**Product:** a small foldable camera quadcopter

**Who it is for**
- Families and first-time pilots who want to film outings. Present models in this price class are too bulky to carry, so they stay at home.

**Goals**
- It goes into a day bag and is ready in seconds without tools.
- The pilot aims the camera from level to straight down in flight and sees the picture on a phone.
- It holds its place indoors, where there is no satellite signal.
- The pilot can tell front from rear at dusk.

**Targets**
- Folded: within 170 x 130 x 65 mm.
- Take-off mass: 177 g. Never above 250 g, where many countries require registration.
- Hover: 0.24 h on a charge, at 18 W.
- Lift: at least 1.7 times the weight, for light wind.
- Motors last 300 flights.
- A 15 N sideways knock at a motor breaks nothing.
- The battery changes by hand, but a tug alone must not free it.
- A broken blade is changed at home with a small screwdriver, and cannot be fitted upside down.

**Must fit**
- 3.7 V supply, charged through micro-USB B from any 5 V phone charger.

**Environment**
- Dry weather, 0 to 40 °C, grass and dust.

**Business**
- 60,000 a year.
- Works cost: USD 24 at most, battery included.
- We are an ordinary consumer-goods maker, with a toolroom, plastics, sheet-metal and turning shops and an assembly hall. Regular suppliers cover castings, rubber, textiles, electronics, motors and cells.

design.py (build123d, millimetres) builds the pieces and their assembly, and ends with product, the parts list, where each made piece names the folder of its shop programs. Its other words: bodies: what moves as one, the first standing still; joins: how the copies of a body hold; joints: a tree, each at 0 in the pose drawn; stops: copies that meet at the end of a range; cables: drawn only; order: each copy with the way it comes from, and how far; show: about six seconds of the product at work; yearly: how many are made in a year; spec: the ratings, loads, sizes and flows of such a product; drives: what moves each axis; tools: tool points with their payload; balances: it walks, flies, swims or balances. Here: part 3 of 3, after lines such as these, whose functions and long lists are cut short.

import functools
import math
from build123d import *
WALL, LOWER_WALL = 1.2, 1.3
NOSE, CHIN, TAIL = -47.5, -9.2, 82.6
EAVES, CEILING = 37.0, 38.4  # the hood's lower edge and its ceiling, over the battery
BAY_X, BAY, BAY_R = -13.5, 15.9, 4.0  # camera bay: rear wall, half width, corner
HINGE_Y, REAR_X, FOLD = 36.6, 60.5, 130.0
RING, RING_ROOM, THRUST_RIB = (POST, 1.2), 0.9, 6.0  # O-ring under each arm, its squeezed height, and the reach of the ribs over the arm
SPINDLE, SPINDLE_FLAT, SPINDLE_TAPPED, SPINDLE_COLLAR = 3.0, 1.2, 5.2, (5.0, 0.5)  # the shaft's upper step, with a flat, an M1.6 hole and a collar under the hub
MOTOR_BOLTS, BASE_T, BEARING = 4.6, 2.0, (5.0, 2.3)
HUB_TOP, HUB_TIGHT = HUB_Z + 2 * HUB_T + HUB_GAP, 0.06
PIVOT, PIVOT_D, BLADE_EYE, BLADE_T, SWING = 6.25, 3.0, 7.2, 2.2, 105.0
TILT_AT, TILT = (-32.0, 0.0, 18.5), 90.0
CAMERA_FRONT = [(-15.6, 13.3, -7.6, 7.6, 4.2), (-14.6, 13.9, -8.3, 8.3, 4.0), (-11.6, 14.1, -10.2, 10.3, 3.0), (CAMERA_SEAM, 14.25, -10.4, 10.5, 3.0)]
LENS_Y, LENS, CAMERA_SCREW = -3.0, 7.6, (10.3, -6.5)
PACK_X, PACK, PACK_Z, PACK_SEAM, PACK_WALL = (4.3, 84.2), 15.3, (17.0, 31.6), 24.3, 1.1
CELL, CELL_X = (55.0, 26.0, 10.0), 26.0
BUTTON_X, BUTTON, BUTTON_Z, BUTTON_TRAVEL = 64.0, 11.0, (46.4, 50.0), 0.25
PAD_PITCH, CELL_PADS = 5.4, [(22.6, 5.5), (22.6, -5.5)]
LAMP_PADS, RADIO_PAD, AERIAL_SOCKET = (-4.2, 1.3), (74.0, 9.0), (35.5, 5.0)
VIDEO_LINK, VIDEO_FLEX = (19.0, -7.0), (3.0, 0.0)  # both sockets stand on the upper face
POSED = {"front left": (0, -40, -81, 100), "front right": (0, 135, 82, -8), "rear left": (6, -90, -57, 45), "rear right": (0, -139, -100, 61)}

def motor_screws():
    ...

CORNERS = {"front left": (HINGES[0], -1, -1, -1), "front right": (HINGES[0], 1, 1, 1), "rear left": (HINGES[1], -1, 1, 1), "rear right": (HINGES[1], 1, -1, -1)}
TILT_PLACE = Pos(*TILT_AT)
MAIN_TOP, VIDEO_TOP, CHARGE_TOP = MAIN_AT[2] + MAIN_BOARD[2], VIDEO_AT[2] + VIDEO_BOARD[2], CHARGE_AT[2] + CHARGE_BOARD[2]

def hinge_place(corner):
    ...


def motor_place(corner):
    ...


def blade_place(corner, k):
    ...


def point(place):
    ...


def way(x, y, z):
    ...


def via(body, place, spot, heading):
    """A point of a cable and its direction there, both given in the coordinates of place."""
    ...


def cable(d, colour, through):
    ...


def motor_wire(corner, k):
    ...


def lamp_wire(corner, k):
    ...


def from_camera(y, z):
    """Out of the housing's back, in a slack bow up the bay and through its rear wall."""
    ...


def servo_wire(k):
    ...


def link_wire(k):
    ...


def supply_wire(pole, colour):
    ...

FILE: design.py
# Rails: VBAT, the cell's 2.7 to 4.2 V through the pack's 25 A fuse, its protection (23 A at the least), the blade plug, two 20 AWG leads and the main board's shunt: 4.9 A in hover, and the processor holds it to 15 A;
#   AUX, 4.0 V, 0.7 A, from a step-up converter on the main board, which holds it down to the pack's cut-off, behind a load switch; 3.3 V, 0.4 A, from the video board's regulator on AUX for Wi-Fi and cameras;
#   3.3 V, 0.15 A, from the main board's regulator on VBAT for processor, sensors, radio and the four bridge controllers, which all run down to 2.2 V.
# Each motor: its own controller and three half bridges on the main board, 3.5 A at full throttle, three 28 AWG wires soldered to lands marked with their colours at the board's edge; no brake or encoder.
# Each lamp: 12 mA from VBAT, switched by the processor, two 32 AWG wires and a plug. Tilt servo: AUX, 0.3 A, and a pulse from the processor, three wires and a plug.
# Video board: AUX and a serial line, four wires and two plugs; the nose camera on its 12-way flex lead with clock and reset, the belly camera soldered to it, the aerial on a U.FL plug.
# Button: an input of the processor, which cuts all four bridges, the lamps and AUX; pulling the battery isolates everything.
cables = [
    supply_wire("plus", "red"), supply_wire("minus", "black"), *(motor_wire(c, k) for c in CORNERS for k in range(3)), *(lamp_wire(c, k) for c in CORNERS for k in range(2)),
    *(servo_wire(k) for k in range(3)), *(link_wire(k) for k in range(4)),
    cable(0.3, "black", [via("camera", TILT_PLACE, (CAMERA_FRONT[0][0] + 7.4, LENS_Y + 2, -3), (1, 0, -0.3)), via("camera", TILT_PLACE, (-2, 0, -4.6), (1, 0, 0)), *from_camera(0, 24.2),
                          via("airframe", Pos(), (BAY_X + 3.2, 0.3, 20), (0, 0, -1)), via("airframe", Pos(), (BAY_X + 3.2, VIDEO_FLEX[1], 12), (0, 0, -1)),
                          via("airframe", Pos(), (VIDEO_FLEX[0] - 4.4, VIDEO_FLEX[1], VIDEO_TOP + 0.6), (1, 0, 0))]),
    *({"d": 0.3, "finish": "nickel", "through": [via("battery", Pos(), (CELL_X, y, CHARGE_TOP + 2), (-1, 0, 0)), via("battery", Pos(), (x, y, CHARGE_TOP), (0, 0, -1))]} for x, y in CELL_PADS),
    # Aerials, open at their far ends: a quarter wave for 2.4 GHz over the battery's roof, and a sleeve dipole for 5 GHz on its coaxial lead over the video board
    cable(0.6, "grey", [via("airframe", Pos(), (*RADIO_PAD, MAIN_TOP), (0, 0, 1)), via("airframe", Pos(), (RADIO_PAD[0] + 2.5, RADIO_PAD[1], MAIN_TOP + 2.4), (1, 0, 0)),
                        via("airframe", Pos(), (83, 2, CEILING + WALL + 1), (0, -1, 0)), via("airframe", Pos(), (83, -14, CEILING + WALL + 0.4), (0, -1, 0))]),
    cable(0.8, "grey", [via("airframe", Pos(*AERIAL_SOCKET, VIDEO_TOP), (-3.5, 0, 1.7), (-1, 0, 0)), via("airframe", Pos(), (22, 10, VIDEO_TOP + 3), (-1, 0, 0)),
                        via("airframe", Pos(), (4, 10, VIDEO_TOP + 3), (-1, 0, 0))])]


# ---------------------------------------------------------------- the product

GREY, BLACK = "#4b525c plastic", "#2b2d31 plastic"
MOTOR = "brushless outrunner motor 1503, 2900 rpm/V, 3.7 V, 3.5 A peak, N42H magnets, laminated silicon-steel stator, 2 mm shaft with a collared 3 mm spindle"
SERVO_NAME = "micro servo 1.7 g, 3.7 to 5 V, 10 mN m at stall, plastic gears 200:1, potentiometer"
SWITCH = "tactile switch 5.2 x 5.2 x 1.5, 1.6 N"
NUMBER = {corner: k + 1 for k, corner in enumerate(CORNERS)}
UP, DOWN, AFT, AHEAD, RIGHT = way(0, 0, 1), way(0, 0, -1), way(1, 0, 0), way(-1, 0, 0), way(0, 1, 0)


def made(name, material, finish, **more):
    return {name: {"folder": name.lower().replace(" ", "_"), "material": material, "finish": finish, **more}}


def bought(name, what, material, finish, grams, **more):
    return {name: {"bought": what, "material": material, "finish": finish, "grams": grams, **more}}


def copies(name, *numbers):
    return [f"{name}-{n}" for n in numbers]


def each(name, corner, count=1):
    """The copies of a piece that belong to one corner."""
    return copies(name, *range((NUMBER[corner] - 1) * count + 1, NUMBER[corner] * count + 1))


def parts_of(corner):
    """The copies of a corner."""
    n, front = NUMBER[corner], corner.startswith("front")
    first = 1 if front else 3
    parts = {name.split()[-1].lower(): f"{name}-{n}" for name in ("Motor base", "Motor stator", "Motor winding", "Motor bell", "Motor magnets", "Motor shaft", "Motor clip",
                                                                 "Motor cap", "Hub", "Hub plate", "Lamp board", "Detent")}
    return dict(parts, arm=f"{corner.capitalize()} arm-1", cover=f"{'Front' if front else 'Rear'} arm cover-{2 - n % 2}", window=f"{'Green' if front else 'Red'} window-{2 - n % 2}",
                blades=copies("Blade B" if CORNERS[corner][3] > 0 else "Blade A", first, first + 1))


def swung(corner, heading, first, second):
    """Joint values that turn a hub to a heading on its arm and set its blades' swing."""
    fold, hub_heading, *swings = POSED[corner]
    return {f"{corner} rotor": (heading - hub_heading) * CORNERS[corner][3] % 360, f"{corner} blade 1": first - swings[0], f"{corner} blade 2": second - swings[1]}


def stowed(corner, turn=0):
    """Both blades lie back along the arm, a little away from the body; half a turn before that, they point outward."""
    return swung(corner, 90 - CORNERS[corner][2] * 5 + turn, 91, -91)


def folded(corner):
    return {f"{corner} fold": FOLD - POSED[corner][0]}


def merged(moves):
    return {joint: value for move in moves for joint, value in move.items()}


pieces = merged([
    *(made(name, "ABS", GREY) for name in ("Lower shell", "Middle shell", "Top cover", "Top panel", "Button", "Front left arm", "Front right arm", "Rear left arm", "Rear right arm",
                                           "Front arm cover", "Rear arm cover", "Motor cap", "Camera front", "Camera back", "Battery tray", "Battery lid", "Battery cap")),
    *(made(name, "PA6", BLACK) for name in ("Hub", "Hub plate", "Blade A", "Blade B")),
    made("Detent", "acetal (POM)", BLACK, flexible=True), made("Battery latch", "acetal (POM)", GREY, flexible=True), made("Trunnion", "acetal (POM)", BLACK),
    made("Green window", "PC", "#1fa84f plastic", folder="lamp_window"), made("Red window", "PC", "#8f1420 plastic", folder="lamp_window"),
    made("Foot pad", "rubber NBR", "#39414b rubber"), *(made(name, "foam", "black foam") for name in ("Cell pad", "Button pad", "Barometer pad")),
    *(made(name, "FR4", "green") for name in ("Main board", "Video board", "Charge board", "Lamp board")),
    bought("Motor base", MOTOR, "aluminium", "black anodised aluminium", 0.45,
           threads=[{"male": False, "d": 1.6, "pitch": 0.35, "from": [x, y, 0], "to": [x, y, BASE_T]} for x, y in motor_screws()]),
    bought("Motor stator", MOTOR, "steel", "steel", 1.8), bought("Motor winding", MOTOR, "copper", "copper", 1.05), bought("Motor bearing", MOTOR, "steel", "steel", 0.19),
    bought("Motor bell", MOTOR, "steel", "chrome", 1.8), bought("Motor magnets", MOTOR, "NdFeB", "nickel", 0.75),
    bought("Motor shaft", MOTOR, "steel", "steel", 1.0, threads=[{"male": False, "d": 1.6, "pitch": 0.35, "from": [0, 0, HUB_TOP], "to": [0, 0, HUB_TOP - SPINDLE_TAPPED]}]),
    bought("Motor clip", MOTOR, "steel", "blackened steel", 0.02),
    bought("Servo case", SERVO_NAME, "ABS", "black plastic", 1.6), bought("Servo output", SERVO_NAME, "acetal", "white plastic", 0.1),
    bought("Nose camera module", "CMOS camera module 1920 x 1080, 120 degree lens, 3.3 V with its own regulators, 24 MHz clock input, on a 12-way flex lead", "PC", "#141a33 plastic", 0.8),
    bought("Belly camera module", "CMOS camera module VGA for optical flow, 3.3 V, reflow type", "PC", "#10131c plastic", 0.2),
    bought("Switch body", SWITCH, "PA6", "steel", 0.06), bought("Switch plunger", SWITCH, "brass", "brass", 0.02),
    *(bought(f"{name} {part}", f"JST SH {part}, {ways} ways, 1 A", "PA6", "white plastic", 0.02 * ways) for name, ways in (("Lamp", 2), ("Servo", 3), ("Link", 4)) for part in ("socket", "plug")),
    *(bought(f"Aerial {part}", f"U.FL coaxial {part}, 50 ohm", "brass", "brass", 0.03) for part in ("socket", "plug")),
    bought("Battery plug", "battery blade plug, 4 blades at 2.5 mm, 16 A, with ears", "PA6", "black plastic", 0.9),
    bought("Battery socket", "battery blade socket, 4 ways at 2.5 mm, 16 A", "PA6", "black plastic", 0.6),
    bought("Cell", "lithium-polymer pouch cell 102655, 3.7 V 1200 mAh 15C", "aluminium", "aluminium", 23),

    *({name: {"bought": f"TAPPING {size}", "finish": "blackened steel"}} for name, size in (
        ("Hinge screw", "1.7x6"), ("Nose screw", "1.4x8"), ("Tail screw", "1.4x5"), ("Cover screw", "1.4x4"), ("Blade screw", "1.4x5"), ("Camera screw", "1.4x6"),
        ("Board screw", "1.4x4"), ("Plug screw", "1.4x5"))),
    *(bought(name, f"washer-head screw M1.6x{length}, cross recess, nylon patch", "steel", finish, grams, threads=[{"male": True, "d": 1.6, "pitch": 0.35, "from": [0, 0, 0], "to": [0, 0, -length]}])
      for name, length, finish, grams in (("Motor screw", 3, "zinc steel", 0.12), ("Hub screw", 4, "blackened steel", 0.14))),
    {"Latch screw": {"bought": "TAPPING 1.4x5"}, "Hinge ring": {"bought": f"ORING {RING[0]}x{RING[1]}", "material": "rubber NBR"}}])

bodies = {
    "airframe": ["Lower shell-1"],
    "camera": ["Camera front-1", "Camera back-1", "Nose camera module-1", "Servo case-1", *copies("Camera screw", 1, 2)],
    "battery": [f"{name}-1" for name in ("Battery tray", "Battery lid", "Battery cap", "Battery latch", "Latch screw", "Cell", "Cell pad", "Charge board", "Battery socket")],
    "button": ["Button-1", "Button pad-1", "Switch plunger-1"]}
joins = [*([pad, "Lower shell-1", "glue"] for pad in copies("Foot pad", 1, 2)), ["Top panel-1", "Top cover-1", "glue"],
         ["Trunnion-1", "Servo output-1", "press"],  # the flat carries the torque, and the cheek keeps the trunnion on
         ["Servo case-1", "Camera back-1", "glue"],
         ["Middle shell-1", "Lower shell-1", "press"],  # the posts' four spigots hold the shells shut until the hinge screws are in
         ["Aerial socket-1", "Video board-1", "solder"], ["Aerial plug-1", "Aerial socket-1", "press"],
         ["Nose camera module-1", "Camera front-1", "glue"], ["Belly camera module-1", "Video board-1", "solder"], ["Link socket-2", "Video board-1", "solder"],
         *([part, "Main board-1", "solder"] for part in ("Switch body-1", "Servo socket-1", "Link socket-1", *copies("Lamp socket", 1, 2, 3, 4))),
         *([f"{name} plug-{n}", f"{name} socket-{n}", "press"] for name, count in (("Lamp", 4), ("Servo", 1), ("Link", 2)) for n in range(1, count + 1)),
         ["Battery lid-1", "Battery tray-1", "weld"],  # ultrasonic, by the ridge on the lid's rim
         ["Battery cap-1", "Battery lid-1", "glue"], ["Battery cap-1", "Battery tray-1", "glue"], ["Cell-1", "Battery tray-1", "glue"], ["Cell pad-1", "Cell-1", "glue"],
         ["Battery socket-1", "Charge board-1", "solder"], ["Button pad-1", "Button-1", "glue"], ["Barometer pad-1", "Top cover-1", "glue"]]
joints = [
    {"name": "camera tilt", "type": "hinge", "on": "airframe", "moves": "camera", "at": point(TILT_PLACE), "axis": way(0, -1, 0), "range": [0, TILT]},
    {"name": "battery", "type": "slide", "on": "airframe", "moves": "battery", "at": point(Pos(TAIL, 0, PACK_SEAM)), "axis": AFT, "range": [0, 82], "comes_out": True,
     "holds_by": ["Battery latch-1", "Lower shell-1"]},
    # The range is the switch's; the button goes about 0.8 further as its pad gives
    {"name": "button", "type": "slide", "on": "airframe", "moves": "button", "at": point(Pos(BUTTON_X, 0, BUTTON_Z[0])), "axis": DOWN, "range": [0, BUTTON_TRAVEL],
     "holds_by": ["Switch plunger-1", "Switch body-1"]}]
stops = [{"joint": "battery", "at": 0, "between": ["Battery cap-1", "Middle shell-1"]}, {"joint": "button", "at": 0, "between": ["Button-1", "Top cover-1"]},
         {"joint": "button", "at": BUTTON_TRAVEL, "between": ["Switch plunger-1", "Switch body-1"]}]
drives = [{"joint": "camera tilt", "by": ["Servo output-1", "Servo case-1"], "rated": 0.004, "peak": 0.01, "speed": 500}]
arm_groups = []

for corner, (hinge, side, fold, hand) in CORNERS.items():
    p, posed = parts_of(corner), POSED[corner]
    still, turning = [p["base"], p["stator"], p["winding"], *each("Motor bearing", corner, 2)], [p["bell"], p["magnets"], p["shaft"], p["clip"]]
    bodies[f"{corner} arm"] = [p["arm"], p["cover"], p["window"], p["board"], p["cap"], *still, *each("Cover screw", corner, 3), *each("Motor screw", corner, 3)]
    bodies[f"{corner} rotor"] = [*turning, p["hub"], p["plate"], *each("Blade screw", corner, 2), *each("Hub screw", corner)]
    joins.append([p["cap"], p["arm"], "glue"])  # solvent cement on rim and spigot; the spare part is the arm with its motor
    first, second = (f"{end} {corner.split()[1]}" for end in ("front", "rear"))
    cleared = {**stowed(first), **(stowed(second, 180) if corner == first else {**folded(first), **stowed(second)})}
    joints += [
        {"name": f"{corner} fold", "type": "hinge", "on": "airframe", "moves": f"{corner} arm", "at": point(hinge_place(corner)), "axis": way(0, 0, -fold),
         "range": [-posed[0], FOLD - posed[0]], "holds_by": [p["detent"], p["arm"]], "after": cleared},
        {"name": f"{corner} rotor", "type": "hinge", "on": f"{corner} arm", "moves": f"{corner} rotor", "at": point(motor_place(corner)), "axis": way(0, 0, hand)}]
    stops += [{"joint": f"{corner} fold", "at": end, "between": [p["arm"], "Lower shell-1"]} for end in (-posed[0], FOLD - posed[0])]
    # 3.3 mN m an ampere: 1.8 A all day, 3.5 A at full throttle and 7,700 rpm on a fresh cell; hover takes 4.8 mN m at 5,300 rpm; thrust 0.49 N in hover, 1.05 N at most
    drives.append({"joint": f"{corner} rotor", "by": [p["stator"], p["bell"]], "rated": 0.0055, "peak": 0.011, "speed": 46000})
    for k, copy in enumerate(p["blades"]):
        name, ends = f"{corner} blade {k + 1}", [-SWING - posed[2 + k], SWING - posed[2 + k]]
        bodies[name] = [copy]
        # A blade turns freely on its post, and spin flings it straight with 25 N
        joints.append({"name": name, "type": "hinge", "on": f"{corner} rotor", "moves": name, "at": point(blade_place(corner, k)), "axis": UP, "range": ends,
                       "holds_by": "load", "after": {f"{corner} blade {2 - k}": -posed[3 - k]}})
        stops += [{"joint": name, "at": end, "between": [copy, p["hub"]]} for end in ends]
    arm_groups.append({"group": f"{corner} arm", "steps": [
        {"put": [p["arm"]]}, {"put": still + turning, "from": UP, "travel": 20}, {"put": each("Motor screw", corner, 3), "from": DOWN, "travel": 25},
        {"put": [p["board"]], "from": DOWN, "travel": 12}, {"put": [p["window"]], "from": DOWN, "travel": 12}, {"put": [p["cover"]], "from": DOWN, "travel": 15},
        {"put": each("Cover screw", corner, 3), "from": DOWN, "travel": 15}, {"put": [p["cap"]], "from": UP, "travel": 20}, {"put": [p["hub"]], "from": UP, "travel": 15},
        *({"put": [copy], "from": UP, "travel": 12} for copy in reversed(p["blades"])), {"put": [p["plate"]], "from": UP, "travel": 8},
        {"put": each("Blade screw", corner, 2) + each("Hub screw", corner), "from": UP, "travel": 12}]})


def put(names, source, travel):
    return {"put": [names] if isinstance(names, str) else names, "from": source, "travel": travel}


order = [
    {"group": "video board", "steps": [{"put": ["Video board-1"]}, put("Belly camera module-1", DOWN, 8), put(["Link socket-2", "Aerial socket-1"], UP, 8), put("Link plug-2", AHEAD, 5), put("Aerial plug-1", UP, 5)]},
    {"group": "main board", "steps": [{"put": ["Main board-1"]}, put(["Switch body-1", "Switch plunger-1"], UP, 8), put(["Servo socket-1", "Link socket-1", *copies("Lamp socket", 1, 2, 3, 4)], UP, 8)]},
    {"group": "servo", "steps": [{"put": ["Servo case-1", "Servo output-1"]}, put("Trunnion-1", RIGHT, 8)]},
    {"group": "camera front", "steps": [{"put": ["Camera front-1"]}, put("Nose camera module-1", AFT, 20)]},
    {"group": "camera", "steps": [{"put": ["Camera back-1"]}, put("@servo", AHEAD, 20), put("Trunnion-2", AHEAD, 12), put("@camera front", AHEAD, 15), put(copies("Camera screw", 1, 2), AFT, 22)]},
    {"group": "middle shell", "steps": [{"put": ["Middle shell-1"]}, put("Battery plug-1", DOWN, 20), put(copies("Plug screw", 1, 2), DOWN, 20)]},
    {"group": "top cover", "steps": [{"put": ["Top cover-1"]}, put("Top panel-1", UP, 8), put("Button-1", DOWN, 20), put(["Button pad-1", "Barometer pad-1"], DOWN, 12)]},
    {"group": "charge board", "steps": [{"put": ["Charge board-1"]}, put("Battery socket-1", UP, 8)]},
    {"group": "battery", "steps": [{"put": ["Battery tray-1"]}, put("@charge board", UP, 12), put("Cell-1", UP, 12), put("Cell pad-1", UP, 6), put("Battery lid-1", UP, 15),
                                   put("Battery cap-1", AFT, 10), put("Battery latch-1", DOWN, 6), put("Latch screw-1", DOWN, 10)]},
    *arm_groups,
    {"put": ["Lower shell-1"]}, put(copies("Foot pad", 1, 2), DOWN, 6), put("@video board", UP, 35), put(copies("Board screw", 1, 2, 3, 4), UP, 35),
    # The camera's flex lead is locked in its socket from above, while the shell is open
    put("@camera", UP, 30),
    # Each arm's wires are laid into their fork, and the detent goes in over them
    put(copies("Hinge ring", 1, 2, 3, 4), UP, 25), *(put(f"@{corner} arm", UP, 30) for corner in reversed(CORNERS)), put(copies("Detent", 1, 2, 3, 4), UP, 25),
    # The leads are drawn through the deck's windows before it comes down
    put("@middle shell", UP, 45), put(copies("Hinge screw", 1, 2, 3, 4), DOWN, 35),
    # The motor and battery leads are soldered to the main board before it is laid on its bosses
    put("@main board", UP, 15), put(copies("Board screw", 5, 6, 7, 8), UP, 15), put(["Servo plug-1", "Link plug-1"], AHEAD, 5),
    put(copies("Lamp plug", 1, 3), way(0, -1, 0), 3.3), put(copies("Lamp plug", 2, 4), RIGHT, 3.3),
    put("@top cover", UP, 25), put([*copies("Nose screw", 1, 2), *copies("Tail screw", 1, 2)], DOWN, 45), put("@battery", AFT, 95)]


def spun(turns):
    return merged({**swung(c, POSED[c][1], 0, 0), f"{c} rotor": 360 * turns} for c in CORNERS)


FRONT_CORNERS, REAR_CORNERS = list(CORNERS)[:2], list(CORNERS)[2:]
parked = merged([*map(stowed, FRONT_CORNERS), *(stowed(c, 180) for c in REAR_CORNERS)])
parked.update({f"{c} rotor": parked[f"{c} rotor"] + 360 * 9 for c in CORNERS})
show = [{"move": {"button": BUTTON_TRAVEL}, "seconds": 0.2}, {"light": True, "seconds": 0.1}, {"move": {"button": 0, **spun(1), "rear left fold": -POSED["rear left"][0]}, "seconds": 0.8},
        {"move": {**spun(5), "camera tilt": TILT}, "seconds": 1.4, "steady": True}, {"move": {**spun(9), "camera tilt": 0}, "seconds": 1.4, "steady": True},
        {"move": parked, "seconds": 0.7}, {"move": merged(map(folded, FRONT_CORNERS)), "seconds": 0.9},
        {"move": merged({**folded(c), f"{c} rotor": parked[f"{c} rotor"] + 180} for c in REAR_CORNERS), "seconds": 0.9}]

product = {
    "name": "Folding camera quadcopter", "yearly": 60000, "pieces": pieces, "bodies": bodies, "joins": joins, "joints": joints, "stops": stops,
    "drives": drives, "balances": True, "cables": cables, "order": order, "show": show,
    "tools": [{"on": "Camera front-1", "at": point(TILT_PLACE * Pos(CAMERA_FRONT[0][0], LENS_Y, 0)), "payload_kg": 0}],
    "spec": {"grams": 177, "volts": 3.7, "watts": 18, "run_hours": 0.24, "size": [None, None, 58]}}
